We treat children of 9 to 12 who can't open or close one hand, and I want a powered hand exoskeleton they can wear for therapy and at home, left hand first. About 30 a year, lent out by our clinic and looked after by the therapists. It has to open the hand as well as close it, do a whole-hand grasp and an index-to-thumb pinch, and hold 0.5 kg in the whole hand. Opening or closing should take no more than a second. Every finger joint should bend at least 35 degrees, with 130 in total per finger, and the wrist must stay free by 10 degrees each way.

These kids are weak, so all that is worn must stay within 600 g, with at most 105 g of it on the arm and hand. Nothing should stand more than 20 mm off the back of the hand. Anything worn elsewhere has to fit in 200 x 160 x 55 mm with its plugs in. Two hours on a charge. What sits on the arm will get wet. The child works it with one big button on the usual 3.5 mm plug; the therapist sets the grip force and needs a stop. If the power dies, a parent must be able to free the hand without tools.

Design for a forearm 48 mm wide, 44 towards the wrist, and fingers 16.6 mm thick, the little one 14. On the index finger it is 39 mm from knuckle to middle joint and 23 on to the last; on the little finger 27 and 15.5. We're a small rehab engineering workshop: two technicians assemble by hand, and we can't have moulds or press tools made.

## Design

**What the hand can carry**

The mass limit settles the layout first. A 22 mm planetary gear motor with its shaft weighs 82 g. Two of them are 164 g, already over the 105 g allowed on the arm. So motors, battery and boards go into a case on the child's back, and only force travels to the hand. This also leaves nothing electrical on the arm, which is what getting wet asks for.

Half a kilogram is 4.9 N, or 1.23 N at each of four fingertips. The fingers share one drive and the thumb has its own. Turning the thumb to face the fingers could use a third motor, but that is another 82 g. The therapist sets it by hand instead, with a slider on the back of the hand. Two squeezed rubber pads hold the slider and let it slip before its link strip is overloaded.

**Bending a finger from above**

A finger joint turns about a centre inside the finger. A plain hinge needs its pins on that centre, so plates between neighbouring fingers, where there is little room. Cables in a glove only pull, so they need a second set across the palm, where the child should feel the object.

I use layers of spring strip on top of each finger. The bottom blade is riveted to the sole of each block and keeps its length. A middle blade lies 2.5 mm above it, fixed at the tip and sliding elsewhere. Pushed, it must take the outside of a curve, and the finger curls; pulled, it straightens it. With some bowing I allow 3 mm of travel per radian. A short top blade stiffens the middle one, and its T-shaped end stops the joint.

The index finger points 19° off the push, so it gets the least travel. Its 130° needs 130 × π/180 × 3 / cos 19° = 7.2 mm. I choose 8 mm, which gives 144°: 39° at the knuckle, 65° at the middle joint and 40° at the last.

The middle joint sets the blade thickness. Its middle blade lies along 13.5 + 3.4 = 16.9 mm at 65°. At 0.2 mm thick the stress is 0.1 × 1.134 / 16.9 × 190,000 = 1,280 MPa. Strip of the hardest 301 temper yields near 1,700. At 0.25 mm it would be 1,590 before any bowing, so 0.2 it is. The bottom blade there is 0.12 mm, and it bends over rolled lips of 10 mm radius, not over an edge.

**Getting 150 N to the knuckles**

I rate the finger drive at 150 N, or 37.5 N a finger. A cable pulling the blades directly loses about half its force in a sheath bent by 180° (e^(−0.2π) = 0.53). The motor end would need 283 N, or 1.0 N m on a 3.6 mm drum. Instead the rope turns a winch of 11.5 mm radius on the forearm, whose pinion of 2.5 mm pitch radius drives a rack. The motor's 0.28 N m gives 78 N in the rope. At the rack that is 78 × 0.53 × 4.6 × 0.85 = 162 N, with 0.85 for the mesh and slides. At 160 rpm the rack moves 13 mm/s.

A rope only pulls, so each drive has two, wound in opposite senses. They are 0.6 mm polyethylene braid in PTFE-lined sheaths. Sprung sheath seats in the back case keep 20 N in them at rest. The drum runs in two 10 × 15 mm ball bearings, which keep the rope's pull off the motor shaft.

The finger gears are module 0.5 with about 4 mm of face. Tooth root stress is 150 / (3.95 × 0.5 × 0.32) = 237 MPa, too much for any plastic rack. Finger rack and both pinions are hardened 420 stainless; the thumb's rack, at about 50 N, is phosphor bronze. A stub below the finger pinion's teeth runs in a bronze block, and the rack's back slides on the same block. The gear centres therefore don't depend on printed parts.

**Across a wrist that still bends**

The hand plate hangs on two spring leaves 0.4 mm thick, and a steel band of 8 × 0.4 mm pushes between them. Over the free 27.9 mm, with ends that can tilt, the band alone would buckle at π² × 190,000 × 0.0427 / 27.9² = 103 N, below the 150 N. It therefore slides between a thin printed web below and a steel leaf above, held down by wire staples every 3 mm. I put it only 0.45 mm under the leaves. Full thrust then makes 68 N mm, which bends the free wrist by about 6°.

In the hand plate the band moves an arched coupler, which pushes all four fingers. Two 2 mm dowels take the reaction into the printed base at 150 / (2 × 2 × 2.9) = 13 MPa, so the small screws only clamp.

**Making thirty**

With no moulds, the forearm and hand plates, cuffs, blocks, output winches and cases are printed in PA12 powder. That allows arched walls, snap barbs and hollow channels at no extra work. Bearing seats are reamed after printing. Blades and sole plates are laser cut from strip, and the blades' edges are polished. The thumb's drive hood is milled from aluminium, because its walls round the winch are thin. Motors, bearings, ropes, battery, switches and screws are bought.

Each finger's soles and bottom blades are riveted up first, its other blades are laid in from above, and its blocks snap on last. To change a worn middle blade, the hand cover is unscrewed, the finger lifts out and its blocks are prised off. Ropes are wound while the drives lie on the bench, then tensioned at adjusters that a spanner reaches from above once the lid is off. On the arm, the finger winch locks with a 12° twist of its cap, and the thumb drive is held by an elastic loop. With the hand open, pointed teeth let both units engage at any angle of their winches.

The battery is three lithium cells, 1 Ah. The force knob sets the motors' current limit for closing and, up to 0.5 A, for opening. The stop button's closed contact lies in the motor supply, so a pulled plug stops the drives too.

**Check against the brief**

- Hold 0.5 kg: missed on paper. 37.5 N on 2.5 mm is 94 N mm. The middle of the longest fingertip is 76 mm from its knuckle, which gives 1.23 N against 1.23 N needed. There is no margin, and bending the blades takes part of the push. Half closed, that is about 9 to 12.5 N a finger, which leaves 25 to 28.5 N; a push square to the fingertip then passes about 60 mm from its knuckle, which gives 1.0 to 1.2 N. The finger motor needs a slower gear head, for which the 0.7 s below leaves time; its ratio, and the load on teeth, band, wrist and thumb slider, have to be worked out.
- Opening, grasp and pinch: to be tested on children's hands.
- One second: met, 8 / 13 = 0.6 s for the fingers at the motor's 12 V, about 0.7 s on the pack's 11.1 V, and the thumb keeps pace. The slower gear head may take at most 1.4 times as long, and less on a nearly empty pack.
- Finger bend: not yet shown. On the index finger, the worst, 0.4 mm of play in the pins takes 7° off the 144°, which leaves 137° in all and about 37° at the knuckle, if the blades bow no more than I allow. But if the knuckle and the middle joint run to their stops, at 51° and 66°, the last joint gets only 20°; if the middle and last joints do, at 66° and 45°, the knuckle gets only 26°. Any two of the three stops must come to under 102° together, and the bowing be measured. The same play leaves an opened finger about 7° short of straight. The thumb, for which no figure is set, bends 30° and 35°. Bending the blades takes an estimated 18 to 25 N a finger at the end, so full closing needs the force knob a little past its middle.
- Wrist: met, 15° each way.
- 600 g worn: to be weighed. The back case's floor and lid are 1.6 mm thick; at 2 mm they would take 2 × 15 × 11.8 × 0.04 = 14 cm³ more, or about 13 g, and the whole would come to 607 g. The lid must be tested under its straps. I estimate 594 g, too close to count as met, so everything worn must be weighed with the new gear head in. The arm and hand part is about 100 g by estimate, to be weighed.
- Height on the hand: met, 17 mm at the thumb slider's knob.
- Back case: met, 173 × 138 × 46 mm with plugs in, not counting the loose shoulder straps.
- Two hours: to be tested. The pack allows 0.5 A on average, and with no brake a held grasp draws current throughout. The clinic must say how long grasps are held, so that the average can be worked out.
- Wet: met for the electrics, as there are none on the arm. The small bearings are open stainless ones and need fresh grease after washing.
- Button, force setting and stop: met, with a 3.5 mm jack, a knob for 0.35 to 0.9 A and a contact that cuts both motors.
- Freeing the hand: a twist and a loop, no tools; parents must still try it on a hand stopped in mid-grasp, with its teeth loaded.
- Fit: met for the sizes given, with joints 39 and 23 mm apart on the index finger and 26.8 and 15.5 on the little one, cuffs for 48 and 44 mm, and straps for 16.6 and 14; another hand size needs other blades and blocks.

One weakness I don't accept. The coupler is rigid, so one blocked finger can take the whole push instead of its quarter. With the arm stretched, the sheaths bend by only 120° and the rack gives 78 × 0.66 × 4.6 × 0.85 = 201 N. On 3 mm that is about 600 N mm at a joint, and more with the slower gear head. A spring at each drive bar would have to give by up to 8 mm, and the coupler's own stroke already fills the room up to the finger guides. So the therapist must set the force knob to what the weakest finger bears alone, even if the hand then closes or opens less far. The knob limits opening as well, where it allows 0.5 A at most. As a closed hand starts to open, the bent blades of the other three fingers can add 3 × 25 = 75 N to the pull on a blocked one, so the setting must leave room for that. A setting alone doesn't settle it: before release the coupler needs a force limit for each finger. The model that follows still lacks this limit, the closer finger stops and the slower gear head, and these hold up its release.

Two more stay open. The little finger's middle joint is the worst case: blocked when well bent, with more than about 20 N in it, its blade takes a small permanent set, so that finger's limit must lie below this, and the other three must make up the grip that it loses. The middle blades at the middle joints work close to yield, and I treat them as wearing parts; a cycling test must show when to change them.

design.py (build123d, millimetres) builds the pieces and their assembly, and ends with product, the parts list, where each made piece names the folder of its shop programs. Its other words: bodies: what moves as one, the first standing still; joins: how the copies of a body hold; joints: a tree, each at 0 in the pose drawn; stops: copies that meet at the end of a range; loops: pins that close a linkage; couples: gears, screws, belts and cables; springs: their two ends; cables: drawn only; order: each copy with the way it comes from, and how far; show: about six seconds of the product at work; stands: false if it is held, hung or bolted down; mounted: what a wall, door or bench holds; prop: only held or worked on; bends: pressed aside as the other moves; yearly: how many are made in a year; spec: the ratings, loads, sizes and flows of such a product; drives: what moves each axis; tools: tool points with their payload. Part 1 of 5:

FILE: design.py
"""Two gear motors in the back module pull ropes through four sheaths. Each pair of ropes turns a winch, a pinion and a rack on the
hand. The racks push the middle one of three layers of spring strip, which curls the four fingers and the thumb."""

import cmath
import math
from collections import namedtuple

from build123d import *


PLAY = 0.25  # running clearance on printed faces
LEAD = 0.3  # lead-in of bores and pins
KEY_HOLE = 3.5  # lets a driver through a foam pad

# Forearm plate: origin on its middle line beside the winch, level with the wrist springs
FOREARM = Pos(0, 0, 97)
PLATE_X, PLATE_W, PLATE_TOP, RIDGE_W, RIDGE_TOP = (-42, 29), 24.4, 3.8, 7, 5.3
FLOOR_Z = -4.3
TOOTH_PITCH, TOOTH_W, TOOTH_OUT, TOOTH_TOP, TOOTH_FIRST, TEETH = 7, 3.5, 18, 2.2, -39.7, 10
CLIP_TOP, CLIP_FOOT = 12, -5.3
SCREW_Y, TAIL_SCREW_X, TAIL_SCREW_Z = 6.6, -35, FLOOR_Z + 0.5

# Cuffs: x range, radius of the arm, x of the hook, x of the screws
Cuff = namedtuple("Cuff", "x radius hook screws")
REAR_CUFF, FRONT_CUFF = Cuff((-25.5, 0.5), 17.5, -24.8, -14), Cuff((2, 27.5), 15.5, 10, 23)
CUFF_T, LINER_T, CUFF_FLAT, CUFF_WRAP = 2, 1, (-7.5, 5.5), (95, 84)
SKIN_Z, CUFF_SCREW_Z = FLOOR_Z - CUFF_T - LINER_T, FLOOR_Z - 1.55
BAR_AT, BAR_D, CUFF_STRAP_W, TAPE_T = (-29.3, -13), 4, 18, 0.8
HOOK, HOOK_T, HOOK_R = [(-13.2, -6), (-17.5, -7.9), (-19.6, -5), (-19.6, -1.6)], 2.2, 3.5
WING, WING_X, WING_PAD = [(12.4, -4.8), (20.4, -6.4), (20.4, -12.2), (12.4, -6.5)], (12.4, 27.5), (16, 5)

# Gearing of both drives: module 0.5, 10 teeth, greased
MODULE, PINION_TEETH, SHIFT, BACKLASH = 0.5, 10, 0.4, 0.08
PITCH_R = MODULE * PINION_TEETH / 2
MESH = PITCH_R + SHIFT * MODULE
TIP_R, ROOT_R = MESH + 0.8 * MODULE, MESH - 1.25 * MODULE  # the tips are turned short, to a land of 0.2
POINT, POINT_R = 1, 2.8  # depth and place of the cones that point the teeth's ends, so that they find each other in coupling
STUB_D, STUB_L, STUB_HOLE, RACK_PLAY = 2, 4, 2.05, 0.03
RACK_PITCH = math.pi * MODULE
SHAFT_D, JOURNAL_D, SHOULDER_D, CROSS_PIN_D, CROSS_HOLE = 3, 2.97, 3.9, 1.2, 1.25
SMALL_BEARING, MAIN_BEARING, LARGE_BEARING = (3, 7, 2), (3, 9, 2.5), (10, 15, 4)  # 618/3, MR93 and 6700
BOND, BEARING_LIP, RELIEF = 0.02, 0.6, 0.6  # play of a ring in its reamed seat, for retaining compound; the shoulder that it stops on; the reamer's run-out
STROKE = 8  # of the finger rack
RACK_X, RACK_W, RACK_H, RACK_Z, RACK_SCREWS, RACK_SCREW_Y = (-27.4, 12.6), 5, 4, -2.05, (6.4, 10.6), -2.5

# Finger winch unit
WINCH = Pos(0, 4.3, 0)
CAP_D, CAP_BLEND, WING_R, WING_ARC, PLUG_D, TWIST = 28, 0.4, 19, (84, 118), 10.7, 12
SPIGOT_D, KEY_D, KEY_L, KEY_SLOT, KEYS = 11.6, 3, 1.7, 4.4, ((-9.5, 1.2), (9.5, 1.2))
HOUSING_D, HOUSING_BORE, HOUSING_Z, CAP_RIM, CAP_TOP = 27.4, 24.4, (4.4, 8.9), 9.7, 11.6
WING_Z, CAP_LIP, CAP_LIP_ARC, CAP_LIP_TOP = 4.7, 0.35, (94, 110), 5.45
DETENT_R, DETENT_T, DETENT_AT, DETENT_BITE = (14.2, 18), 1.5, 114, 0.4
ROPE_R, ROPE_Z, ROPE_D, SHEATH_D, ROPE_HOLE, SHEATH_HOLE = 11.5, 7.3, 0.6, 2, 1, 2.1
RIM_Z, RIM_IN, WINCH_FLANGE, RIM_PLAY = (5.4, 8.9), 9.7, 0.65, 0.2  # the finger winch's rim takes three turns side by side
ROPE_WAYS = ((25, 1), (-16, -1))  # heading of each rope, and the side of the winch that it meets
FERRULE_D, FERRULE_L, FERRULE_SEAT, FERRULE_BORE, SLEEVE_L, SLEEVE_ON = 2.8, 6.5, 6.5, 4, 8.5, 2.5
# Heights on a pinion shaft: its teeth, the underside of each bearing, the cross pin and the stub's end; and its lower bearing
Shaft = namedtuple("Shaft", "teeth bearings pin stub lower")
FINGER_SHAFT, THUMB_SHAFT = Shaft((-2.2, 1.9), (2.2, 8.9), ROPE_Z, -4.1, MAIN_BEARING), Shaft((3.15, 6.2), (6.5, 11.2), 9.85, 1.9, SMALL_BEARING)
# A mesh block: its length and width, the wall behind the rack, the rack's width, and the heights of its underside, foot and wall
MeshBlock = namedtuple("MeshBlock", "length width wall rack z")
FINGER_MESH, THUMB_MESH = MeshBlock(8, 11.5, 1.5, RACK_W, (FLOOR_Z, -2.3, 1.7)), MeshBlock(6.8, 8, 1, 2.5, (1.8, 3.05, 6.1))

# Wrist
WRIST_START, WRIST_R, WRIST_BEND = 29.2, 200, 8
SPRING_T, SPRING_Y, SPRING_BAR, SPRING_REACH = 0.4, (7.4, 11.8), 4, 5.9
# The band runs close under the springs' level, so that its 150 N bend the free wrist by only 6 degrees
BAND_W, BAND_T, BAND_Z, BAND_START, BAND_END, BAND_PIN_X, BAND_PIN_Y, BAND_PIN_D = 8, 0.4, -0.45, 4.4, 10, 8.4, 2, 2
BAND_PIN_Z, BAND_PIN_L = -2.45, 5  # their feet run in a groove of the hand base
GUIDE_Z, GUIDE_TAIL, GUIDE_NOSE, LUG_Z, LUG_L = (-1.9, -1.1), 4, 4.5, (-3.2, -0.3), 2.2
GUIDE_W, LUG_Y_IN, LUG_SHORT, LUG_LONG, SHORT_LUGS = 19, 6, 9.7, 12, 4
CROSS_BARS, CROSS_PITCH, CROSS_FIRST, CROSS_D, CROSS_L, CROSS_R, CROSS_FOOT = 9, 3, 2.6, 0.5, 13.9, 0.8, -3
BAND_COVER_W, BAND_COVER_T, BAND_COVER_ENDS, BAND_COVER_NOTCH = 14.5, 0.15, (0.3, 1), 0.9
EYELET, EYELET_AT = (1.5, 1.1, 2.3, 0.4, 1.8), (CROSS_FIRST + 3.5 * CROSS_PITCH, 5.6)  # shank, bore, flange, its height, length
HAND = FOREARM * Pos(WRIST_START, 0, -WRIST_R) * Rot(0, WRIST_BEND, 0) * Pos(0, 0, WRIST_R)

# Hand plate: origin where the wrist springs go in. Base, coupler, cover and rail are arcs about one axis
ARCH_Y, ARCH_Z, COVER_R, COVER_T, DECK_R, BASE_T, PAD_T = 5.5, -95.3, 100, 1.2, 93.8, 2.4, 1
BASE_R = DECK_R - 0.2
COVER_OUTLINE = [(1.2, -17), (1.2, 18.5), (5.6, 25.2), (24.7, 33.8), (33.3, 31.5), (34.6, 12), (34.6, -27.4), (29, -28.4), (19, -28.1), (8.7, -26.8), (2.9, -24.8), (-1.4, -20)]
BASE_OUTLINE = [(1.6, -19.6), (1.6, 18.3), (6, 24.8), (18, 25.6), (35.3, 25.3), (35.3, -27), (19, -27.5), (8.7, -26.5), (3.2, -25.2), (3.2, -21.2)]
REAR_WALL, WELL_Y, WELL_END = 6.2, (-20.2, 24), 23
HAND_SCREWS, HAND_BOSS_D, HAND_INSERT = [(3.9, -7), (3.9, 7), (19.7, -24), (32.3, 12.7)], 4.2, (1.6, 2.6, 2.5)  # the insert: thread, outside and length
HAND_SCREW_HOLE, HAND_COUNTERBORE = 2.1, 3.9
# Two dowels through the wrist spring's end bar take the grasp's 150 N into base and cover, at 13 MPa on the base alone; the screws only clamp
DOWELS, DOWEL_D, DOWEL_Z, DOWEL_HOLE, DOWEL_BAR = [(3.9, y) for y in (-12.5, 12.5)], 2, (-3.3, 1.7), 2.2, 29
PIVOT_X, PIVOT_D, SPREAD, SPREAD_LUG_R, SPREAD_LUG_ARC = 30.2, 3.6, 5, (3.3, 5.3), 60
COVER_SLOTS = [(-18.1, -12), (-8, -2.7), (-1.5, 3.4), (7.4, 13.1)]  # angles on the arch
COVER_HOLES = (-9.7, 5.5)
STUDS, STUD_D, STUD_HEAD, STUD_H = ((5.7, -16.3), (13.8, 12.1)), 1.8, 3.6, 3.2
RAIL_X, RAIL_H, RAIL_ARC, RAIL_NOSE_R, RAIL_NOSE_TURN, RAIL_SLOT = (20.2, 29), 3, (-21, 9.9), 10, 51, 1.8
RAIL_MID, NOSE_UNDER = sum(RAIL_X) / 2, 3.6
KNOB_ARC, KNOB_H, KNOB_FOOT, KNOB_TURN = (-8.6, -1.3), 3.6, (-7.6, -2.3), 7
LINK_W, LINK_T, LINK_R, LINK_BOW = 3.6, 0.35, 100.9, (-47.3, -20.6, 4.3)  # the bow: centre and radius of its last bend
LINK_GRIP, LINK_NOSE_R, LINK_NOSE_AT, SLIT_PLAY = 4, 17, 18, 0.25
LINK_PIN_D, LINK_PIN_Z, LINK_BUSH, LINK_BUSH_Z = 1.2, (-4.5, 1.5), (2, 1.3), (-LINK_W / 2, 0)  # the pin and its ends; its bush: outside and bore, and its ends
LINK_LAP, LINK_TONGUE = 0.5, 2.5  # the strip's lap on the bush, and the length of its narrow end
COUPLER_X, COUPLER_Z, COUPLER_MOUTH, SKID_Y, SKID_END = (6.4, 15.6), (0.05, 4.75), 1.1, (11, 13.4), 21.5

# Blocks and blades: x along the digit, z up from the underside of the bottom blade
BLOCK_W, BLOCK_H, BLOCK_R, BLOCK_WALL, UNDERSIDE = 9, 4.7, 1.3, 1, -0.3
GROOVE_W = BLOCK_W - 2 * BLOCK_WALL
SOLE_W = GROOVE_W - 0.3
BLADE_W = 4.5
SOLE_T, MIDDLE_Z, SILL_Z, MOUTH_Z, POCKET_Z, BLADE_GAP = 1.85, 2.5, 2.35, 3.2, 3.8, 0.02
BOTTOM_LAP, BOTTOM_CHANNEL, POCKET_WALL, TIP_SOLE_L = 3.9, 0.4, 0.9, 6.3
BARB, BARB_Z, BARB_REAR, BARB_FRONT = 0.35, 0.9, (2.3, 3.3), (-3.2, -0.7)  # of a block's snap: its bite, its shoulder's height, and its places from the block's two faces
# A shoulder rivet: its head lies in the sole, its shoulder clamps the bottom blade on the steel plate, and its shank is set under that plate
RIVET_D, RIVET_HOLE, RIVET_X, RIVET_SHOULDER, RIVET_HEAD, RIVET_SET, RIVET_SEAT = 1.2, 1.25, 2.2, 2, (2.6, 0.35), (2, 0.3), 1.45
# At each joint: the radius and wrap of the plates' lips, over which a pulled bottom blade bends
Lip = namedtuple("Lip", "radius wrap")
LIPS = {"MCP": Lip(16, 10), "PIP": Lip(10, 22), "DIP": Lip(10, 12)}
LIP_INSET, LIP_TIP, SOLE_PLATE_T = 0.9, 0.35, -UNDERSIDE
SLIDER_T, STOP_L, STOP_W, LINK_L, LINK_X = 0.5, 1.2, 6.4, 4.4, 2.5
JIG_D, JIG_X = 0.8, LINK_L / 4  # holes for the welding jig's pins, so far from a middle blade's ends
ROOT_NOSE, ROOT_TAIL, BAR_PIN_X, BAR_PIN_D, BAR_PIN_L, BAR_END, BAR_LAP = 5.8, 5.5, -18, 1.5, 4, -3.3, 4
PROXIMAL_L, MIDDLE_L, SMALL_PROXIMAL_L, SMALL_MIDDLE_L, TIP_L = 15.5, 10, 11.5, 8, 9
LUG_Y, LUG_SIDE, LUG_NECK, LUG_H, TIP_LUG_X = 2.6, 2.7, 1.3, 2.3, 3
FINGER_STRAP_W, FINGER_STRAP_T, FINGER_R, LITTLE_R, FINGERTIP_R, THUMBTIP_R, CORD_D = 10, 0.5, 8.3, 7, 5.5, 6, 1
FLEXION = {"PIP": 65, "DIP": 40}  # the MCP takes the rest of the stroke
STOP_TRAVEL = {"MCP": 2.8, "PIP": 3.65, "DIP": 2.45, "IP": 2.1, "thumb MCP": 1.85}
LAYER, TOP_LAYER = 3, 3.15  # travel of the middle and the top blade for each radian: they lie 2.5 and more above the bottom blade, and bow out by the rest
# Each joint has three single blades: bottom, middle and top. Their strip goes by the span
# The middle and the top blade bow out together when a joint is blocked: they are stiff against that, and thin enough to spring back from full flexion.
# The bottom blade is pulled as the hand closes, and is the strut as it opens.
Gauge = namedtuple("Gauge", "bottom middle top")
LONG, STOUT, LIGHT, FINE = Gauge(0.2, 0.25, 0.25), Gauge(0.2, 0.2, 0.2), Gauge(0.12, 0.2, 0.2), Gauge(0.08, 0.15, 0.15)
RACKED = Gauge(0.12, 0.15, 0.25)  # at the thumb's MCP, whose middle blade lies under the rack's spacer
GAUGES = {33.5: LONG, 29: LONG, 21.5: STOUT, 16: LIGHT, 13.5: LIGHT, 12.5: LIGHT, 10.5: RACKED, 9: FINE, 7.5: LIGHT, 6: FINE}
# Each finger: its angle on the arch, its fan angle, how far it is set upright on the arch, the free spans of its blades and the lengths of its blocks
FINGERS = {
    "index": (-14.8, -19, 6, (33.5, 13.5, 12.5), (PROXIMAL_L, MIDDLE_L)),
    "middle": (-6.8, -7.5, 4.5, (33.5, 13.5, 16), (PROXIMAL_L, MIDDLE_L)),
    "ring": (-0.2, 2.3, 0, (29, 13.5, 12.5), (PROXIMAL_L, MIDDLE_L)),
    "little": (9, 2.5, -5, (21.5, 9, 6), (SMALL_PROXIMAL_L, SMALL_MIDDLE_L)),
}

# Thumb: origin at the front face of its carrier
THUMB_ON_HAND = Pos(30.4, -57.4, -26) * Rot(0, 0, -37) * Rot(0, 20, 0) * Rot(85, 0, 0)
THUMB = HAND * THUMB_ON_HAND
THUMB_JOINTS = (("MCP", 10.5, 11, 30), ("IP", 7.5, 9, 35))  # span, curve at rest, flexion
CARRIER_X, CARRIER_W, CARRIER_LOW, CARRIER_SOLE, DECK_Z, CARRIER_FRONT = (-30, 0), 10, -0.5, 1.5, (6.45, 7.7), -3.2
THUMB_WINCH = Pos(-17.7, 1.6, 0)
THUMB_RACK_X, THUMB_RACK_SIDE, THUMB_RACK_Z, SPACER_L = (-14.9, 12.8), THUMB_MESH.rack, 3.65, 6.6
SIDE_BAR_X, SIDE_BAR_H, SIDE_BAR_T = (-29.2, -0.9), 2.8, 0.8
WEDGE_NOSE, WEDGE_R, FLANK_X, FLANK_LOW = [(-9.8, -1.2), (-9.8, 3.3)], 1.5, -5.6, -1.4
HOOD_SIDE, HOOD_R, HOOD_TOP, HOOD_CHAMFER, SKIRT_LOW = 13, 0.4, 13.8, 0.9, 4.7
NOTCH, NOTCH_R, NOTCH_TOP = (7, 0.8), 1.1, 10.6  # in each side of the hood: length and depth. The round corners are the cutter's
THUMB_ROPE_R, THUMB_SEAT, THUMB_SPIGOT, THUMB_FLANGE, WINCH_ROOM, HOOD_PLAY = 4.2, 4.4, 8.8, 10.2, 9.6, 0.15
FLANGE_PLAY, FERRULE_PLAY = 0.05, 0.05
HOOD_SCREWS, HOOD_THREAD, HOOD_TAP = ((4.9, -4), (4.9, 4)), (1.6, 1.25), (3.6, 4.3)  # M1.6 and its drill; their depths
CHEEK_T, CLIP_LUG, CLIP_LUG_Z, CLIP_HOOK = 1, (3.5, 2.2), (6.8, NOTCH_TOP - HOOD_PLAY), 0.6  # the lug: width and reach
CLIP_D, CLIP_R, CLIP_BITE, CLIP_WEB = 1.2, 2.1, 0.2, (3.1, 7.6)  # the cord, its bends and how far it flattens on hood and lugs; the web between the cords
# The thumb's root lies in one plane, which leans toward the hand plate: u runs along the thumb, and v out of its back
ROOT_PLANE = Pos(0, 3.2, 7.5) * Rot(13, 0, 0) * Plane.XZ.location
BRACKET_T, BRACKET_U, BRACKET_V, BRACKET_CROTCH, BRACKET_PRONGS = 0.8, -44.6, (-3.1, 3.9), -37.8, ((-22.5, (-3.1, -0.7)), (-27.6, (0.9, 2.9)))  # each prong: its end, and its edges
ROOT_JOINT = ROOT_PLANE * Pos(-41.4, 0.5) * Rot(0, 0, -123)  # x runs along the links, toward the wire
ROOT_LINK_T, ROOT_LINK_W, ROOT_LINK_X, ROOT_LINK_LAP, ROOT_RIVET_D, ROOT_RIVET_PITCH = 0.5, 6, (-1.6, 9), 2.5, 1, 3
WIRE_D, WIRE_R, WIRE_REACH, WIRE_SLEEVE, SLEEVE_LENGTHS = 2, 3, 19.4, (3, 2.1), {"Wire sleeve": 7, "Wire collar": 3.5}  # the sleeve: outside and bore
WIRE_BORE, WIRE_BORE_X, COLLAR_X = 2.05, (3.2, 16), 7.6
LINK_EYE, EAR_D, EAR_HEADING = (-8.2, -0.5, -0.9), 2.8, -96  # under the carrier

# Palm straps
PALM_STRAP_W, PALM_STRAP_T, PALM_HOLE_PITCH = 5.5, 1, 3.1
TAB_AT, TAB_YAW, TAB_W, TAB_T = (32, -17), -55, 10.5, 0.5
BUCKLE, WEB_STRAP_W = (9, 11, 1.8), 6

# Back module: origin in the middle of its underside
BACK = Pos(-221, 184, 0) * Rot(0, 0, -90)
CASE, CASE_WALL, CASE_FLOOR, CASE_R, GASKET_T, GASKET_GAP = (150, 118, 30), 2, 1.6, 8, 4, 2.7  # the lid is as thick as the floor
SKIRT_T, SKIRT_H, SKIRT_GAP = 1.5, 6, 0.4
LID_SCREWS = [(x, y) for x in (-70, -44, 44, 70) for y in (-54, 54)]
AXIS_Z, MOTOR_D, MOTOR_L, MOTOR_SHAFT, MOTOR_PILOT, MOTOR_PCD = 16.5, 22, 60, (4, 12), 12, 17
DRIVE_AT = {"finger": (0, 7), "thumb": (-26, 32)}
FRAME_W, FRAME_H, FRAME_L, FRAME_NOSE, PLATE_T = 24, 26, 24.5, 37.5, 2
FRAME_BOSS_D, FRAME_BOSS_H = 5.5, 4.5
FRAME_SCREWS, PLATE_SCREWS, KEEPER_SCREWS = [(14.5, 6.5), (26, 6.5)], [(9.3, 10.3), (-9.3, -10.3)], [(7.5, 4), (7.5, -4)]
DRUM_R, DRUM_Y, FLANGE_D, HUB_Y, SET_SCREW_Y, JOURNALS = 3.6, (13, 18), 11.6, 3, 5.4, (8, 19)
SLIDER_FLATS, SLIDER_L, SLIDER_NECK, SLIDER_BORE, SLIDER_TAP = 6, 5, 4.6, 6.3, 10  # a hexagon in a hexagonal bore
SEAT_L = {1: 16, -1: 27}  # the lower seat is longer: its nut and adjuster stand clear of the upper ones
ADJUSTER, ADJUSTER_OUT, LOCK_NUT = (3, 10, 5, 4), 5.5, (5.5, 1.5)  # thread, its length, hexagon head and its length; set in the middle of its 6 mm
COIL = dict(wire=0.8, outer=5.6, active_coils=10, free_length=22, fitted_length=16)  # 3.4 N/mm: 20 N in each rope at rest
SEAT_TRAVEL = (-1, 5.5)  # in, when its rope pulls; out, when its rope goes slack
BATTERY, BATTERY_AT, BATTERY_PAD, PAD_BOSS = (31, 72, 21), (-55.5, -14), (14, 30, 6), 5.5
BOARD, BOARD_R, BOARD_AT, BOARD_PITCH, BOARD_HOLE_D = (52, 52, 1.6), 2, (44, -23, 7), 45, 2.7
CONNECTORS = {"supply": (-21, 12), "thumb encoder": (-21, 1), "thumb motor": (-21, -9), "finger motor": (-13, -20.5), "finger encoder": (-3, -20.5), "trigger": (8, -20.5), "control": (21.5, 7)}
CHARGER, CHARGER_AT, CHARGER_HOLES, CHARGER_PLUGS = (23, 25, BOARD[2]), (-51.5, 37.3, BOARD_AT[2]), ((-8, -9), (8, 9)), {"adapter": (8.3, 1.9), "pack": (8.3, -6.6)}
VENT_HOLE, VENT = 4, (8, 0.3)
SWITCH_Y, CHARGE_X, TRIGGER_X, CONTROL_Y = 37, -55.5, -26, 10
HARNESS_W, HARNESS_T, HARNESS_X, HARNESS_Y, HARNESS_BAR_Z = 25, 1.2, 60, 30, 6.1
BACK_PAD = (84, 100, 12)
BUTTON_AT = (-284, 70)

# The therapist's control unit: origin in the middle of its underside
CONTROL = Pos(-320, 8, 0)
BOX, BOX_WALL, BOX_R, PANEL_T = (64, 34, 25), 1.6, 4, 2
PANEL_SCREWS = [(x, y) for x in (-28.5, 28.5) for y in (-13.5, 13.5)]
STOP_X, POT_X, LAMP_AT, LEAD_D, LEAD_Z = -13, 15, (2, 11), 4, 7
TICKS, TICK_SWEEP, TICK_R = 7, 270, (8.5, 11)

# The dummy: sections (x, y, z, heading, half width, half height)
ARM_ROWS = [(-226, -128, 75, 52, 29, 28), (-212, -110, 74.6, 52, 28.6, 27.6), (-198, -92, 74.2, 52, 28, 27.2), (-184, -73, 73.8, 52, 27.5, 27), (-170, -55, 73.4, 51, 27, 26.6), (-155, -37, 73, 48, 26.7, 26.2),
            (-139, -21, 72.6, 39, 27, 26), (-120, -9.5, 72, 22, 28, 25.7), (-100, -5, 71.4, 8, 28.4, 25.2), (-80, -3.3, 71, 3, 28, 24), (-61, -2, 71, 2, 27.2, 22), (-43, -1.3, 71.5, 0, 25.5, 19.5),
            (-25, -1, 72.2, 0, 24, 17.5), (-8, -1, 72.8, 0, 23.3, 16.9), (9, -1, 74, 0, 22.3, 15.7), (25, -1, 74.6, 0, 21.4, 15.1), (40, -1.2, 74.6, 0, 21, 14.6)]
WRIST_ROW = (30, -1.2, 74.6, 0, 19.5, 12.5)
PALM_ROWS = [(-7, -2, -21.1, 0, 23, 14.4), (4, -3, -19.8, 0, 26.5, 13.2), (16, -3, -19.3, 0, 29.5, 13), (28, -3, -18.8, 0, 31, 12.6), (39, -3, -17.8, 0, 31.3, 11.8), (47, -3.6, -16.8, 0, 31.6, 11),
             (53, -4.5, -16.5, 0, 31.5, 9.8), (58, -5.5, -17, 0, 29.5, 8), (61.5, -6.5, -18, 0, 24, 5.3), (63, -7, -18.6, 0, 16, 2)]
GIRTHS = {"finger": (9, 7.3, 6.2, FINGERTIP_R - 0.2), "little": (7.6, 6.3, 5.7, FINGERTIP_R - 0.3), "thumb": (7, 6.8, THUMBTIP_R)}  # radius at each joint, and at the tip
THENAR_ROWS = [(-47, -6, -14, 0, 4, 5), (-43, -6, -14, 0, 8, 9.5), (-36, -6, -15, 0, 10.5, 12), (-28, -7, -15.2, 0, 10.5, 14), (-19, -8.5, -15.5, 0, 9.3, 14.8), (-11, -9, -13.5, 0, 8, 12.8),
               (-3, -6, -9.5, 0, 7.3, 8.7), (5.2, -2.5, -8.2, 0, 7, 7)]


# ---------------------------------------------------------------- features

ADD, CUT, KEEP = Mode.ADD, Mode.SUBTRACT, Mode.INTERSECT
HERE = Location()
UP = (Align.CENTER, Align.CENTER, Align.MIN)
FAR = 60


def about(width, middle=0):
    return middle - width / 2, middle + width / 2


def brick(x, y, z, mode=ADD, place=HERE):
    """A box between three pairs of limits."""
    with Locations(place * Pos(sum(x) / 2, sum(y) / 2, sum(z) / 2)):
        Box(abs(x[1] - x[0]), abs(y[1] - y[0]), abs(z[1] - z[0]), mode=mode)


def barrel(d, z, mode=ADD, place=HERE):
    """A cylinder between two heights."""
    with Locations(place * Pos(0, 0, sum(z) / 2)):
        Cylinder(d / 2, abs(z[1] - z[0]), mode=mode)


def spun(profile, mode=ADD, place=HERE):
    """A body of revolution from corners (diameter, z)."""
    with BuildSketch(Plane(place * Plane.XZ.location)) as section:
        Polygon(*[(d / 2, z) for d, z in profile], align=None)
    revolve(section.sketch, Axis(place.position, Plane(place).z_dir), mode=mode)


def peg(d, z, place=HERE, lead=LEAD):
    """A pin from z[0] to z[1], with a lead-in at z[1]."""
    spun([(0, z[0]), (d, z[0]), (d, z[1] - math.copysign(lead, z[1] - z[0])), (d - 2 * lead, z[1]), (0, z[1])], ADD, place)


def seat(d, z, place=HERE, lead=LEAD):
    """A bore from its mouth at z[0] to z[1], with a lead-in."""
    spun([(0, z[0]), (d + 2 * lead, z[0]), (d, z[0] + math.copysign(lead, z[1] - z[0])), (d, z[1]), (0, z[1])], CUT, place)


def bearing_seat(bearing, z, place=HERE):
    """A reamed seat from its mouth at z[0] to its shoulder at z[1]."""
    seat(bearing[1] + BOND, z, place, 0.2)
    barrel(bearing[1] + 0.3, (z[1] - RELIEF, z[1]), CUT, place)


def prism(plane, corners, depth, mode=ADD, radius=0, rounded=None):
    """A polygon extruded between two depths. The radius blends all its corners, or those that are listed."""
    with BuildSketch(plane.offset(depth[0])) as section:
        Polygon(*corners, align=None)
        if radius:
            fillet([section.vertices().sort_by_distance((*corner, 0))[0] for corner in rounded or corners], radius)
    extrude(section.sketch, depth[1] - depth[0], dir=plane.z_dir, mode=mode)


def slab(size, z, radius, mode=ADD, place=HERE):
    """A rectangle with round corners, extruded between two heights."""
    with BuildSketch(Plane(place).offset(z[0])) as section:
        RectangleRounded(*size, radius)
    extrude(section.sketch, z[1] - z[0], mode=mode)


def hexagon(flats, z, mode=ADD, place=HERE):
    """A hexagon with two flats across x, between two heights."""
    with BuildSketch(Plane(place).offset(z[0])) as section:
        RegularPolygon(flats / 2, 6, major_radius=False, rotation=30)
    extrude(section.sketch, z[1] - z[0], mode=mode)


def slot(length, width, z, mode=CUT, place=HERE):
    """An oblong along y."""
    with BuildSketch(Plane(place).offset(z[0])) as section:
        SlotOverall(length, width, rotation=90)
    extrude(section.sketch, z[1] - z[0], mode=mode)


def sector(r, angles, z, mode=ADD, place=HERE):
    """A part of a ring."""
    with BuildSketch(Plane(place * Rot(0, 0, angles[0]) * Plane.XZ.location)) as section:
        with Locations((sum(r) / 2, sum(z) / 2)):
            Rectangle(r[1] - r[0], z[1] - z[0])
    revolve(section.sketch, Axis(place.position, Plane(place).z_dir), angles[1] - angles[0], mode=mode)


ALONG_X, ALONG_Y = Rot(0, 90, 0), Rot(-90, 0, 0)
ARCH = Pos(0, ARCH_Y, ARCH_Z) * Plane((0, 0, 0), (0, 0, 1), (-1, 0, 0)).location


def arch(r, angles, x, mode=ADD):
    """A part of a ring about the hand's arch."""
    sector(r, angles, (-x[1], -x[0]), mode, ARCH)


def on_arch(x, angle, r=DECK_R):
    return Pos(x, ARCH_Y, ARCH_Z) * Rot(-angle, 0, 0) * Pos(0, 0, r)


def arch_z(y, r):
    return ARCH_Z + math.sqrt(r**2 - (y - ARCH_Y) ** 2)


def point(place, *xyz):
    return (place * Pos(*xyz)).position


def way(place, *xyz):
    return (point(place, *xyz) - place.position).normalized()


def heading(degrees):
    return cmath.rect(1, math.radians(degrees))


def xy(p):
    return p.real, p.imag


# A strip's middle line in its plane: where it starts, its heading, and steps (straight, turn to the left, radius)
Run = namedtuple("Run", "plane start heading steps")


def belt(plane, *wheels, curl=0):
    """The run from a point round wheels (u, v, radius) to a point; a positive radius turns left. With curl it ends on the last wheel."""
    wheels = [(complex(w[0], w[1]), w[2] if len(w) > 2 else 0) for w in wheels]
    lines = [(math.degrees(cmath.phase(b - a) - math.asin((s - r) / abs(b - a))), math.sqrt(abs(b - a) ** 2 - (s - r) ** 2)) for (a, r), (b, s) in zip(wheels, wheels[1:])]
    turns = [math.copysign((b[0] - a[0]) * math.copysign(1, r) % 360, r) for a, b, (_, r) in zip(lines, lines[1:], wheels[1:])] + [curl]
    return Run(plane, wheels[0][0], lines[0][0], [(length, turn, abs(r)) for (_, length), turn, (_, r) in zip(lines, turns, wheels[1:])])


def run_length(run):
    return sum(straight + math.radians(abs(turn)) * r for straight, turn, r in run.steps)


def travel(run, distance):
    """Point and direction so far along a run."""
    p, d = run.start, heading(run.heading)
    for straight, turn, r in run.steps:
        go = min(straight, distance)
        p, distance = p + d * go, distance - go
        if turn and distance > 0:
            angle = min(abs(turn), math.degrees(distance / r))
            centre, swing = p + 1j * d * math.copysign(r, turn), heading(math.copysign(angle, turn))
            p, d, distance = centre + (p - centre) * swing, d * swing, distance - math.radians(angle) * r
    return p + d * distance, d


def along(run, distance):
    """The frame so far along a run: x forward, z to its left."""
    p, d = travel(run, distance)
    u, v = run.plane.x_dir, run.plane.y_dir
    return Plane(run.plane.from_local_coords(xy(p)), u * d.real + v * d.imag, v * d.real - u * d.imag).location


def run_edges(run, offset=0):
    """Lines and arcs beside a run, as lists of two or three points."""
    beside = lambda s: xy((lambda p, d: p + 1j * d * offset)(*travel(run, s)))
    edges, s = [], 0
    for straight, turn, r in run.steps:
        arc = math.radians(abs(turn)) * r
        edges += [[beside(s), beside(s + straight)]] * (straight > 0) + [[beside(s + straight + arc * f) for f in (0, 0.5, 1)]] * (arc > 0)
        s += straight + arc
    return edges


def strip(run, thickness, across, mode=ADD):
    """A strip along a run. Thickness and across are sizes about its middle line, or pairs of limits."""
    sides = [run_edges(run, offset) for offset in (thickness if isinstance(thickness, tuple) else about(thickness))]
    across = across if isinstance(across, tuple) else about(across)
    with BuildSketch(run.plane.offset(across[0])) as section:
        with BuildLine():
            for points in (*sides[0], *sides[1], [side[0][0] for side in sides], [side[-1][-1] for side in sides]):
                (Line if len(points) == 2 else ThreePointArc)(*points)
        make_face()
    extrude(section.sketch, across[1] - across[0], dir=run.plane.z_dir, mode=mode)


def punch(run, holes):
    for distance, y, d in holes:
        barrel(d, about(2.4), CUT, along(run, distance) * Pos(0, y))


# ---------------------------------------------------------------- forearm

RACK_Y = WINCH.position.Y - MESH
RACK_CHANNEL = (RACK_X[0], RACK_X[1] + STROKE), (RACK_Y + MODULE - RACK_W - PLAY, RACK_Y + MODULE + PLAY)
SPLIT = -SPRING_T / 2
FOREARM_SCREWS = [(x, y) for x in (TAIL_SCREW_X, REAR_CUFF.screws, FRONT_CUFF.screws) for y in (-SCREW_Y, SCREW_Y)]
TONGUE = (15.1, 17.5), (WING_ARC[0] - 1, WING_ARC[0] + 9), (6.2, 7.9)
DETENT = Pos(*xy(sum(DETENT_R) / 2 * heading(DETENT_AT)))


def insert_z(x):
    """Each insert is flush with the face that it clamps: the floor, or the wrist spring."""
    return -SPLIT if x == FRONT_CUFF.screws else SPLIT


def mesh_y(block):
    """From the pinion's axis: the block's back, the face that the rack's back slides on, and its front."""
    face = MODULE - MESH - block.rack - RACK_PLAY
    return face - block.wall, face, face - block.wall + block.width


def mesh_pocket(block, play, z, place, front=None):
    back, _, end = mesh_y(block)
    brick(about(block.length + 2 * play), (back - play, end + play if front is None else front), z, CUT, place)


def make_mesh_block(block):
    """The pinion's stub runs in its foot and the rack on its wall: it halves the load on the ball bearing, and holds the mesh whatever the prints' play."""
    back, face, front = mesh_y(block)
    with BuildPart() as mesh:
        brick(about(block.length), (back, front), block.z[:2])
        brick(about(block.length), (back, face), block.z[1:])
        seat(STUB_HOLE, block.z[1::-1], lead=0.2)
    return mesh.part


def plate_outline(z):
    with BuildSketch(Plane.XY.offset(z[0])) as plan:
        with Locations((sum(PLATE_X) / 2, 0)):
            Rectangle(PLATE_X[1] - PLATE_X[0], PLATE_W)
        fillet(plan.vertices().group_by(Axis.X)[0], 2.5)
    return extrude(plan.sketch, z[1] - z[0], mode=Mode.PRIVATE)


def make_forearm_plate():
    """Roof of the rack's tunnel, with the row of teeth and the twist lock for the winch unit."""
    half = PLATE_W / 2
    with BuildPart() as plate:
        prism(Plane.YZ, [(-half, SPLIT), (half, SPLIT), (half, PLATE_TOP), (RIDGE_W / 2, RIDGE_TOP), (-RIDGE_W / 2, RIDGE_TOP), (-half, PLATE_TOP)], (PLATE_X[0], 0))
        brick((0, PLATE_X[1]), about(PLATE_W), (SPLIT, PLATE_TOP))
        prism(Plane.XZ, [(0, 0), (PLATE_X[1], 0), (PLATE_X[1], PLATE_TOP + 0.15), (0, RIDGE_TOP)], about(RIDGE_W))
        add(plate_outline((SPLIT, FAR)), mode=KEEP)
        barrel(HOUSING_D + 1.4, (PLATE_TOP - 0.4, FAR), CUT, WINCH)
        barrel(HOUSING_D - 2, (TOOTH_TOP, HOUSING_Z[0]), ADD, WINCH)
        for k in range(TEETH):
            x = TOOTH_FIRST + k * TOOTH_PITCH
            with BuildSketch(Plane.XZ.offset(half - 1)) as tooth:
                with Locations((x + TOOTH_W / 2, (SPLIT + TOOTH_TOP) / 2)):
                    RectangleRounded(TOOTH_W, TOOTH_TOP - SPLIT, 0.5)
            extrude(amount=TOOTH_OUT - half + 1)
        for side in (WINCH, WINCH * Rot(0, 0, 180)):
            sector((11, 18), (WING_ARC[0] - 16, WING_ARC[0] - 0.5), (TOOTH_TOP - 1, HOUSING_Z[0] - PLAY), ADD, side)
            sector((14.5, 18), (WING_ARC[0] - 16, WING_ARC[0] - 0.5), (TOOTH_TOP, TONGUE[2][1]), ADD, side)
            sector(*TONGUE, ADD, side)
        arm = HOUSING_Z[0] - PLAY
        sector(DETENT_R, (WING_ARC[0] - 1, DETENT_AT + 4), (arm - DETENT_T, arm), ADD, WINCH)  # a spring arm under the far wing carries the detent
        spun([(0, arm), (2.2, arm), (2.2, WING_Z - 0.2), (0.4, WING_Z + DETENT_BITE), (0, WING_Z + DETENT_BITE)], ADD, WINCH * DETENT)
        brick(*RACK_CHANNEL, (SPLIT, RACK_Z + RACK_H + PLAY), CUT)
        seat(SPIGOT_D + 0.4, (HOUSING_Z[0], SPLIT), WINCH)
        for key in KEYS:
            seat(KEY_D + 0.4, (HOUSING_Z[0], HOUSING_Z[0] - KEY_L - 0.2), WINCH * Pos(*key))
            slot(KEY_SLOT, KEY_D + 0.4, (HOUSING_Z[0] - KEY_L - 0.2, HOUSING_Z[0]), CUT, WINCH * Pos(*key) * Rot(0, 0, 90))
        mesh_pocket(FINGER_MESH, PLAY, (SPLIT, FINGER_MESH.z[2] + PLAY), WINCH, -MESH)
        brick((FRONT_CUFF.screws - SPRING_BAR / 2 - 0.2, PLATE_X[1]), about(PLATE_W), (SPLIT, -SPLIT), CUT)
        brick((PLATE_X[1] - 2, PLATE_X[1]), about(2 * SPRING_Y[1] - 1), (SPLIT, 1.3), CUT)
        for x, y in FOREARM_SCREWS:
            barrel(3, (SPLIT, insert_z(x) + 3), CUT, Pos(x, y))  # for heat-set inserts M2
    return plate.part


def make_forearm_floor():
    """Closes the tunnel from below, and carries the rack and the drive band."""
    bed = BAND_Z - BAND_T / 2 - PLAY
    with BuildPart() as floor:
        add(plate_outline((FLOOR_Z, SPLIT)))
        brick(*RACK_CHANNEL, (RACK_Z - PLAY, 0), CUT)
        brick((0, PLATE_X[1]), about(BAND_W + 2 * PLAY), (bed, 0), CUT)
        barrel(2 * TIP_R + 1, (RACK_Z - PLAY, 0), CUT, WINCH)
        mesh_pocket(FINGER_MESH, 0.05, (FLOOR_Z, 0), WINCH)
        brick((WRIST_START - GUIDE_TAIL, PLATE_X[1]), about(GUIDE_W), (GUIDE_Z[0], 0), CUT)
        for x, y in FOREARM_SCREWS:
            barrel(2.3, (FLOOR_Z, 0), CUT, Pos(x, y))
        for y in (-SCREW_Y, SCREW_Y):
            seat(2.3, (TAIL_SCREW_Z, 0), Pos(TAIL_SCREW_X, y), 1.1)
            barrel(4.5, (FLOOR_Z, TAIL_SCREW_Z), CUT, Pos(TAIL_SCREW_X, y))
    return floor.part


def make_sheath_clip():
    """Two posts that stand between the rearmost teeth. A slack sheath can be tucked between them."""
    y = (-TOOTH_OUT - 0.5, -PLATE_W / 2)
    with BuildPart() as clip:
        brick((TOOTH_FIRST + 1, TOOTH_FIRST + 2 * TOOTH_PITCH), y, (CLIP_FOOT, CLIP_FOOT + 1.4))
        for k in (0, 1):
            with Locations((TOOTH_FIRST + (TOOTH_PITCH + TOOTH_W) / 2 + k * TOOTH_PITCH, sum(y) / 2, CLIP_FOOT)):
                Box(TOOTH_PITCH - TOOTH_W, y[1] - y[0], CLIP_TOP - CLIP_FOOT, align=UP)
        chamfer(clip.edges().group_by(Axis.Z)[-1], 0.5)
        prism(Plane.YZ, [(y[0], CLIP_FOOT), (y[1], CLIP_FOOT), (y[1], SPLIT), (y[0] + 1.5, SPLIT), (y[0], SPLIT - 1.5)], (TOOTH_FIRST + 1, TOOTH_FIRST + TOOTH_W))
    return clip.part


def cuff_centres(cuff):
    return complex(CUFF_FLAT[1], SKIN_Z - cuff.radius), complex(CUFF_FLAT[0], SKIN_Z - cuff.radius)


def cuff_run(cuff, lift):
    """Over the arm from the little finger's side, so far above the skin."""
    r, start = cuff.radius + lift, 180 - CUFF_WRAP[0]
    return Run(Plane.YZ, cuff_centres(cuff)[0] - (1j * r + 2) * heading(start), start, [(2, CUFF_WRAP[0], r), (CUFF_FLAT[1] - CUFF_FLAT[0], CUFF_WRAP[1], r), (2, 0, 0)])


def make_cuff(cuff):
    """A half shell with beaded edges, the bar for its strap, and a hook that bears under one of the plate's teeth."""
    near, outer = cuff_centres(cuff)[1], cuff.radius + LINER_T + CUFF_T
    bar = complex(*BAR_AT)
    inward = (near - bar) / abs(near - bar)
    foot = near - inward * (outer - CUFF_T / 2)
    bead = Run(Plane.YZ, near + 1j * outer * heading(18), 198, [(0, CUFF_WRAP[1] - 18, outer)])
    with BuildPart() as shell:
        strip(cuff_run(cuff, LINER_T + CUFF_T / 2), CUFF_T, cuff.x)
        for x in ((cuff.x[0], cuff.x[0] + 2.6), (cuff.x[1] - 2.6, cuff.x[1])):
            strip(bead, (-0.6, 0.5), x)
            prism(Plane.YZ, [xy(bar + 1.8j * inward), xy(foot + 2.4j * inward), xy(foot - 2.4j * inward), xy(bar - 1.8j * inward)], x)
        barrel(BAR_D, cuff.x, ADD, Pos(0, *BAR_AT) * ALONG_X)
        prism(Plane.YZ, [*HOOK, (-TOOTH_OUT, SPLIT), (HOOK[0][0], SPLIT)], (cuff.hook, cuff.hook + HOOK_T), ADD, HOOK_R, HOOK[2:])
        if cuff is FRONT_CUFF:
            prism(Plane.YZ, WING, WING_X)
        strip(cuff_run(cuff, 0), (-LINER_T, 3), cuff.x, CUT)
        for y in (-SCREW_Y, SCREW_Y):
            seat(2.3, (CUFF_SCREW_Z, 0), Pos(cuff.screws, y), 1.1)
            barrel(4.5, (SKIN_Z, CUFF_SCREW_Z), CUT, Pos(cuff.screws, y))
    return shell.part


WING_PAD_PLACE = Pos(sum(WING_X) / 2 + 0.4, WING[1][0], WING[1][1] - WING_PAD[1] / 2 + 0.2) * ALONG_Y


def make_wing_pad():
    with BuildPart() as pad:
        Box(*WING_PAD, PAD_T, align=UP)
    return pad.part


def liner_run(cuff):
    return cuff_run(cuff, LINER_T / 2)


def liner_x(cuff):
    return cuff.x[0] - 0.5, cuff.x[1] + (0.8 if cuff is FRONT_CUFF else 0.5)


def liner_holes(cuff):
    """For the key of the cuff's screws."""
    top = run_length(Run(*liner_run(cuff)[:3], liner_run(cuff).steps[:1]))
    return [(top + CUFF_FLAT[1] - y, -cuff.screws, KEY_HOLE) for y in (-SCREW_Y, SCREW_Y)]


def make_liner(cuff):
    with BuildPart() as liner:
        strip(liner_run(cuff), LINER_T, liner_x(cuff))
        punch(liner_run(cuff), liner_holes(cuff))
    return liner.part


def cuff_strap_run(cuff):
    """Bonded to the cuff's far side; it goes under the arm, up through the bar, and closes on itself."""
    far, near = cuff_centres(cuff)
    skin, outer, corner = cuff.radius + TAPE_T / 2, cuff.radius + LINER_T + CUFF_T + TAPE_T / 2, 3
    edge = near + (1j * (outer - corner) - 2) * heading(CUFF_WRAP[1])
    far_edge = far + (1j * (outer - corner) + 2) * heading(-CUFF_WRAP[0])
    down = heading(belt(Plane.YZ, (*xy(edge), corner), (*xy(near), skin)).heading)
    return belt(Plane.YZ, xy(far + (1j * outer - 1.5) * heading(-60)), (*xy(far), -outer), (*xy(far_edge), -corner), (*xy(far), -skin), (*xy(near), -skin), (*xy(edge), -corner),
                (*BAR_AT, (BAR_D + TAPE_T) / 2), (*xy(edge), corner + TAPE_T + 0.02), xy(edge + (8 - 1j * (corner + TAPE_T + 0.02)) * down))


def cuff_strap_x(cuff):
    return about(CUFF_STRAP_W, sum(cuff.x) / 2)


def make_cuff_strap(cuff):
    with BuildPart() as strap:
        strip(cuff_strap_run(cuff), TAPE_T, cuff_strap_x(cuff))
    return strap.part


# ---------------------------------------------------------------- winch units, pinions and racks

def ferrule_place(ropeway):
    """Frame at the inner end of a ferrule of the finger unit: z runs out along the sheath."""
    turn, side = ropeway
    return Rot(0, 0, turn) * Pos(-FERRULE_SEAT, side * ROPE_R, ROPE_Z) * Rot(0, -90, 0)


def thumb_ferrule_place(side):
    return Pos(-THUMB_SEAT, side * THUMB_ROPE_R, THUMB_SHAFT.pin) * Rot(0, -90, 0)


CAP_SKIRT_D, CAP_SKIRT_Z = 26.4, 8.1
BEARING_D, BEARING_H, LIP_D = SMALL_BEARING[1] + BOND, SMALL_BEARING[2], SMALL_BEARING[1] - 2 * BEARING_LIP
WINCH_BORE = SHAFT_D + 0.3  # bonded and pinned
ANCHOR_D, ROPE_ANCHORS = 0.8, [Rot(0, 0, turn) * Pos(ROPE_R, 0) * Rot(0, 0, lean) for turn, lean in ((-27, 45), (-63, -45))]
THUMB_ANCHOR, KNOT_D, KNOT_R = Rot(0, 0, -39), 1.6, 3.2  # half of the winch's turn before the middle


def lower_seat(shaft):
    low = shaft.bearings[0]
    bearing_seat(shaft.lower, (low, low + shaft.lower[2]))
    barrel(shaft.lower[1] - 2 * BEARING_LIP, (low, FAR), CUT)

def make_winch_housing():
    """Its spigot takes the pinion's thrust into the plate, and its two keys the ropes' torque."""
    low = FINGER_SHAFT.bearings[0]
    with BuildPart() as housing:
        spun([(0, low), (SPIGOT_D - 2 * LEAD, low), (SPIGOT_D, low + LEAD), (SPIGOT_D, HOUSING_Z[0]), (HOUSING_D, HOUSING_Z[0]), (HOUSING_D, CAP_SKIRT_Z), (CAP_SKIRT_D - 0.2, CAP_SKIRT_Z),
              (CAP_SKIRT_D - 0.2, HOUSING_Z[1]), (0, HOUSING_Z[1])])
        for ropeway in ROPE_WAYS:
            brick((-1.85, HOUSING_Z[1] - ROPE_Z), about(4.4), (-2, 3), ADD, ferrule_place(ropeway))
        for key in KEYS:
            peg(KEY_D, (HOUSING_Z[0], HOUSING_Z[0] - KEY_L), Pos(*key))
        barrel(HOUSING_BORE, (RIM_Z[0] - RIM_PLAY, FAR), CUT)
        lower_seat(FINGER_SHAFT)
        for ropeway in ROPE_WAYS:
            barrel(FERRULE_D + 0.1, (0, 4), CUT, ferrule_place(ropeway))
            brick((0, FERRULE_D), about(2.2), (0, 4), CUT, ferrule_place(ropeway))  # the cap closes the seat from above
            barrel(ROPE_HOLE, (-FERRULE_SEAT, 0), CUT, ferrule_place(ropeway))
        for side in (HERE, Rot(0, 0, 180)):
            sector((HOUSING_D / 2 - CAP_LIP - 0.2, CAP_D), (CAP_LIP_ARC[0] - 2, CAP_LIP_ARC[1] + TWIST + 2), (HOUSING_Z[0], CAP_LIP_TOP + 0.15), CUT, side)  # for the cap's lips
        barrel(CROSS_PIN_D + 0.4, (0, CAP_D), CUT, Pos(0, 0, ROPE_Z - 0.1) * ALONG_Y)  # the cross pin goes in here
    return housing.part


def make_winch_cap():
    """Lid of the finger unit. It snaps onto the housing, is prised off to change a rope, and turns: its wings twist over the plate's tongues and click in."""
    high = FINGER_SHAFT.bearings[1]
    with BuildPart() as cap:
        spun([(0, CAP_SKIRT_Z), (CAP_D, CAP_SKIRT_Z), (CAP_D, CAP_RIM), (CAP_D - 1, CAP_RIM), (PLUG_D + 1.5, CAP_TOP), (0, CAP_TOP)])
        for side in (HERE, Rot(0, 0, 180)):
            with BuildSketch(Plane(side).offset(WING_Z)) as wing:
                with BuildLine():
                    corners = [xy(r * heading(a)) for r, a in ((WING_R, WING_ARC[1]), (13, WING_ARC[1] + 12), (13, WING_ARC[0]), (WING_R, WING_ARC[0]))]
                    Polyline(*corners)
                    RadiusArc(corners[3], corners[0], -WING_R)
                make_face()
                fillet(wing.vertices().sort_by_distance((*corners[0], 0))[0], 4)
            extrude(amount=CAP_RIM - WING_Z)
        fillet(cap.faces().filter_by(Plane.XY).filter_by_position(Axis.Z, *about(0.1, CAP_RIM))[0].outer_wire().edges(), CAP_BLEND)
        for side in (HERE, Rot(0, 0, 180)):
            sector((TONGUE[0][0] - PLAY, TONGUE[0][1] + PLAY), (TONGUE[1][0], TONGUE[1][1] + 1), (TONGUE[2][0] - 0.1, TONGUE[2][1] + PLAY), CUT, side)
            prism(Plane(side * Rot(0, 0, WING_ARC[0]) * Plane.YZ.location), [(-0.1, TONGUE[2][0]), (-0.1, TONGUE[2][0] - 0.45), (0.9, TONGUE[2][0] - 0.1), (0.9, TONGUE[2][0])],
                  (TONGUE[0][0] - PLAY, TONGUE[0][1] + PLAY), CUT)  # the tongue's lead-in
        spun([(0, WING_Z), (2, WING_Z), (0.5, WING_Z + DETENT_BITE + 0.1), (0, WING_Z + DETENT_BITE + 0.1)], CUT, DETENT)
        barrel(HOUSING_D + 0.2, (0, CAP_SKIRT_Z), CUT)
        for side in (HERE, Rot(0, 0, 180)):
            sector((HOUSING_D / 2 - CAP_LIP, CAP_D / 2), CAP_LIP_ARC, (WING_Z, CAP_LIP_TOP), ADD, side)
        spun([(0, WING_Z), (HOUSING_D + 0.1, WING_Z), (HOUSING_D - 2 * CAP_LIP, WING_Z + 0.55), (0, WING_Z + 0.55)], CUT)
        barrel(CAP_SKIRT_D, (0, HOUSING_Z[1]), CUT)
        sector((RIM_IN - 0.5, HOUSING_BORE / 2), (0, 360), (0, RIM_Z[1] + RIM_PLAY), CUT)
        for turn, side in ROPE_WAYS:
            boss = about(30, turn + side * 122)
            sector((12.5, 17.2), (boss[0] - TWIST, boss[1]), (0, HOUSING_Z[1]), CUT)  # clears the ferrule's boss through the twist
        seat(BEARING_D, (high, FAR), lead=0.2)
        barrel(PLUG_D + 0.3, (high + BEARING_H, FAR), CUT)
    return cap.part


def make_cap_plug():
    """Covers the upper bearing and holds its outer ring down."""
    top = FINGER_SHAFT.bearings[1] + BEARING_H
    with BuildPart() as plug:
        spun([(0, top + 0.2), (LIP_D, top + 0.2), (LIP_D, top), (PLUG_D, top), (PLUG_D, CAP_TOP), (PLUG_D - 0.4, top + 0.9), (0, top + 0.9)])
    return plug.part


def winch_blank(shaft, rope_r, thickness, rim_z, rim_in):
    low, high = shaft.bearings[0] + shaft.lower[2], shaft.bearings[1]
    z, groove, rim, root = about(thickness, shaft.pin), (rim_z[0] + WINCH_FLANGE, rim_z[1] - WINCH_FLANGE), 2 * rope_r + 0.8, 2 * rope_r - ROPE_D
    profile = [(0, low), (4.7, low), (4.7, z[0]), (2 * rim_in, z[0]), (2 * rim_in, rim_z[0]), (rim, rim_z[0]), (rim, groove[0]), (root, groove[0]),
               (root, groove[1]), (rim, groove[1]), (rim, rim_z[1]), (2 * rim_in, rim_z[1]), (2 * rim_in, z[1]), (4.7, z[1]), (4.7, high), (0, high)]
    spun(list(dict.fromkeys(profile)))
    barrel(WINCH_BORE, (low, high), CUT)
    barrel(CROSS_HOLE, about(FAR), CUT, Pos(0, 0, shaft.pin) * ALONG_Y)


def make_finger_winch():
    """Each rope lies a whole turn more than it works: the closing one has 505 degrees of wrap with the hand open, and 322 with it closed."""
    with BuildPart() as winch:
        winch_blank(FINGER_SHAFT, ROPE_R, 2.7, RIM_Z, RIM_IN)
        for k in range(4):
            sector((4.5, RIM_IN - 0.2), (20, 70), (0, FAR), CUT, Rot(0, 0, 90 * k))
        for place in ROPE_ANCHORS:
            brick((-4, 1.5), about(ANCHOR_D), (RIM_Z[0] + WINCH_FLANGE + 0.1, FAR), CUT, place)  # each rope drops into a slanted slot, with its knot in the window
    return winch.part


def make_thumb_winch():
    with BuildPart() as winch:
        winch_blank(THUMB_SHAFT, THUMB_ROPE_R, 2.2, about(2.2, THUMB_SHAFT.pin), KNOT_R)
        barrel(KNOT_D, (0, FAR), CUT, THUMB_ANCHOR * Pos(KNOT_R, 0))  # takes the knot that joins the two ropes
        brick((KNOT_R, FAR), about(2 * ROPE_D), (THUMB_SHAFT.pin - ROPE_D / 2, FAR), CUT, THUMB_ANCHOR)
    return winch.part


def pinion_sketch(z):
    """Involute teeth at 20 degrees, one of them along x."""
    pressure = math.radians(20)
    base, involute = PITCH_R * math.cos(pressure), lambda a: math.tan(a) - a
    half = (RACK_PITCH / 2 + 2 * SHIFT * MODULE * math.tan(pressure) - BACKLASH) / (2 * PITCH_R) + involute(pressure)
    flank = [cmath.rect(r, involute(math.acos(base / r)) - half) for r in (base + (TIP_R - base) * k / 4 for k in range(5))]
    foot = cmath.rect(ROOT_R, -half)
    with BuildSketch(Plane.XY.offset(z)) as teeth:
        with BuildLine():
            for k in range(PINION_TEETH):
                turn, step = heading(360 * k / PINION_TEETH), heading(360 / PINION_TEETH)
                for side in (lambda p: xy(p * turn), lambda p: xy(p.conjugate() * turn)):
                    Line(side(foot), side(flank[0]))
                    Spline(*map(side, flank))
                Line(xy(flank[-1] * turn), xy(flank[-1].conjugate() * turn))
                Line(xy(foot.conjugate() * turn), xy(foot * turn * step))
        make_face()
    return teeth.sketch


PINION_POINTS = [xy(POINT_R * heading(360 * (k + 0.5) / PINION_TEETH)) for k in range(PINION_TEETH)]
RACK_POINTS = [(k * RACK_PITCH, 0) for k in (-1, 0, 1)]  # where the pinion meets the rack of an open hand


def point_teeth(gaps, z, inward):
    for gap in gaps:
        spun([(0, z), (2 * POINT, z), (0, z + inward * POINT)], CUT, Pos(*gap))


def drill_point(d):
    return d / 2 / math.tan(math.radians(59))


def make_pinion_shaft(shaft):
    low, floor = shaft.teeth[0], shaft.stub + STUB_L
    with BuildPart() as pinion:
        extrude(pinion_sketch(low), shaft.teeth[1] - low, dir=(0, 0, 1))
        point_teeth(PINION_POINTS, low, 1)
        spun([(0, low), (STUB_HOLE, low), (STUB_HOLE, floor), (0, floor + drill_point(STUB_HOLE))], CUT)
        barrel(SHOULDER_D, (shaft.teeth[1], shaft.bearings[0]))
        peg(JOURNAL_D, (shaft.bearings[0], shaft.bearings[1] + BEARING_H), lead=0.2)
        barrel(CROSS_HOLE, about(FAR), CUT, Pos(0, 0, shaft.pin) * ALONG_X)
    return pinion.part


def rack_bar(x, width, height):
    """Along x, its pitch line on the axis and its teeth toward y, with a gap at the origin."""
    slope = math.tan(math.radians(20))
    gap = [(side * (RACK_PITCH / 4 + y * slope), y) for side, y in ((-1, 1), (-1, -1.25 * MODULE), (1, -1.25 * MODULE), (1, 1))]
    brick(x, (MODULE - width, MODULE), (0, height))
    with BuildSketch() as gaps:
        with Locations([(k * RACK_PITCH, 0) for k in range(round(x[0] / RACK_PITCH), round(x[1] / RACK_PITCH) + 1)]):
            Polygon(*gap, align=None)
    extrude(gaps.sketch, height, dir=(0, 0, 1), mode=CUT)
    point_teeth(RACK_POINTS, height, -1)


RACK_STEP = BAND_Z + BAND_T / 2 - RACK_Z


def make_finger_rack():
    """The band is screwed under a step at its front, and pushed by the step's shoulder."""
    with BuildPart() as rack:
        rack_bar(RACK_X, RACK_W, RACK_H)
        brick((BAND_START, RACK_X[1]), about(FAR), (0, RACK_STEP), CUT)
        for x in RACK_SCREWS:
            barrel(1.6, (0, RACK_H), CUT, Pos(x, RACK_SCREW_Y))  # M1.6
    return rack.part


def make_thumb_rack():
    with BuildPart() as rack:
        rack_bar(THUMB_RACK_X, THUMB_RACK_SIDE, THUMB_RACK_SIDE)
    return rack.part


def sheath_socket(mouth, depth):
    """A drilled seat for a sheath's end, and the rope's hole through its floor."""
    spun([(0, mouth), (SHEATH_HOLE, mouth), (SHEATH_HOLE, mouth - depth), (0, mouth - depth - drill_point(SHEATH_HOLE))], CUT)
    barrel(ROPE_HOLE, (-FAR, mouth), CUT)


def make_ferrule():
    with BuildPart() as ferrule:
        peg(FERRULE_D, (FERRULE_L, 0), lead=0.2)
        sheath_socket(FERRULE_L, FERRULE_BORE)
    return ferrule.part


def make_sleeve():
    bore = FERRULE_D - 0.2  # stretched over the ferrule
    with BuildPart() as sleeve:
        spun([(bore, 0), (3.6, 0), (3.6, SLEEVE_ON + 1), (2.7, SLEEVE_L), (SHEATH_HOLE, SLEEVE_L), (SHEATH_HOLE, SLEEVE_ON), (bore, SLEEVE_ON)])
    return sleeve.part


# ---------------------------------------------------------------- wrist

def wrist_run(x0, z, beyond):
    """From x0 in the forearm plate, at height z, to so far inside the hand plate."""
    return Run(Plane.XZ, complex(x0, z), 0, [(WRIST_START - x0, -WRIST_BEND, WRIST_R + z), (beyond, 0, 0)])


def on_wrist(distance):
    return Pos(WRIST_START, 0, -WRIST_R) * Rot(0, math.degrees(distance / WRIST_R), 0) * Pos(0, 0, WRIST_R)


SPRING_RUN = wrist_run(FRONT_CUFF.screws - SPRING_BAR / 2, 0, SPRING_REACH)
SPRING_HOLES = [(SPRING_BAR / 2, y, 2.2) for y in (-SCREW_Y, SCREW_Y)] + [(run_length(SPRING_RUN) - SPRING_REACH + x, y, DOWEL_D) for x, y in HAND_SCREWS[:2] + DOWELS]
BAND_RUN = wrist_run(BAND_START, BAND_Z, BAND_END)
BAND_HOLES = [(x - BAND_START, RACK_Y + RACK_SCREW_Y, 1.7) for x in RACK_SCREWS] + [(run_length(BAND_RUN) - BAND_END + BAND_PIN_X, y, BAND_PIN_D) for y in (-BAND_PIN_Y, BAND_PIN_Y)]
CROSS_PLACES = [on_wrist(CROSS_FIRST + k * CROSS_PITCH) for k in range(CROSS_BARS)]
BAND_COVER_Z = (SPLIT, SPLIT + BAND_COVER_T)
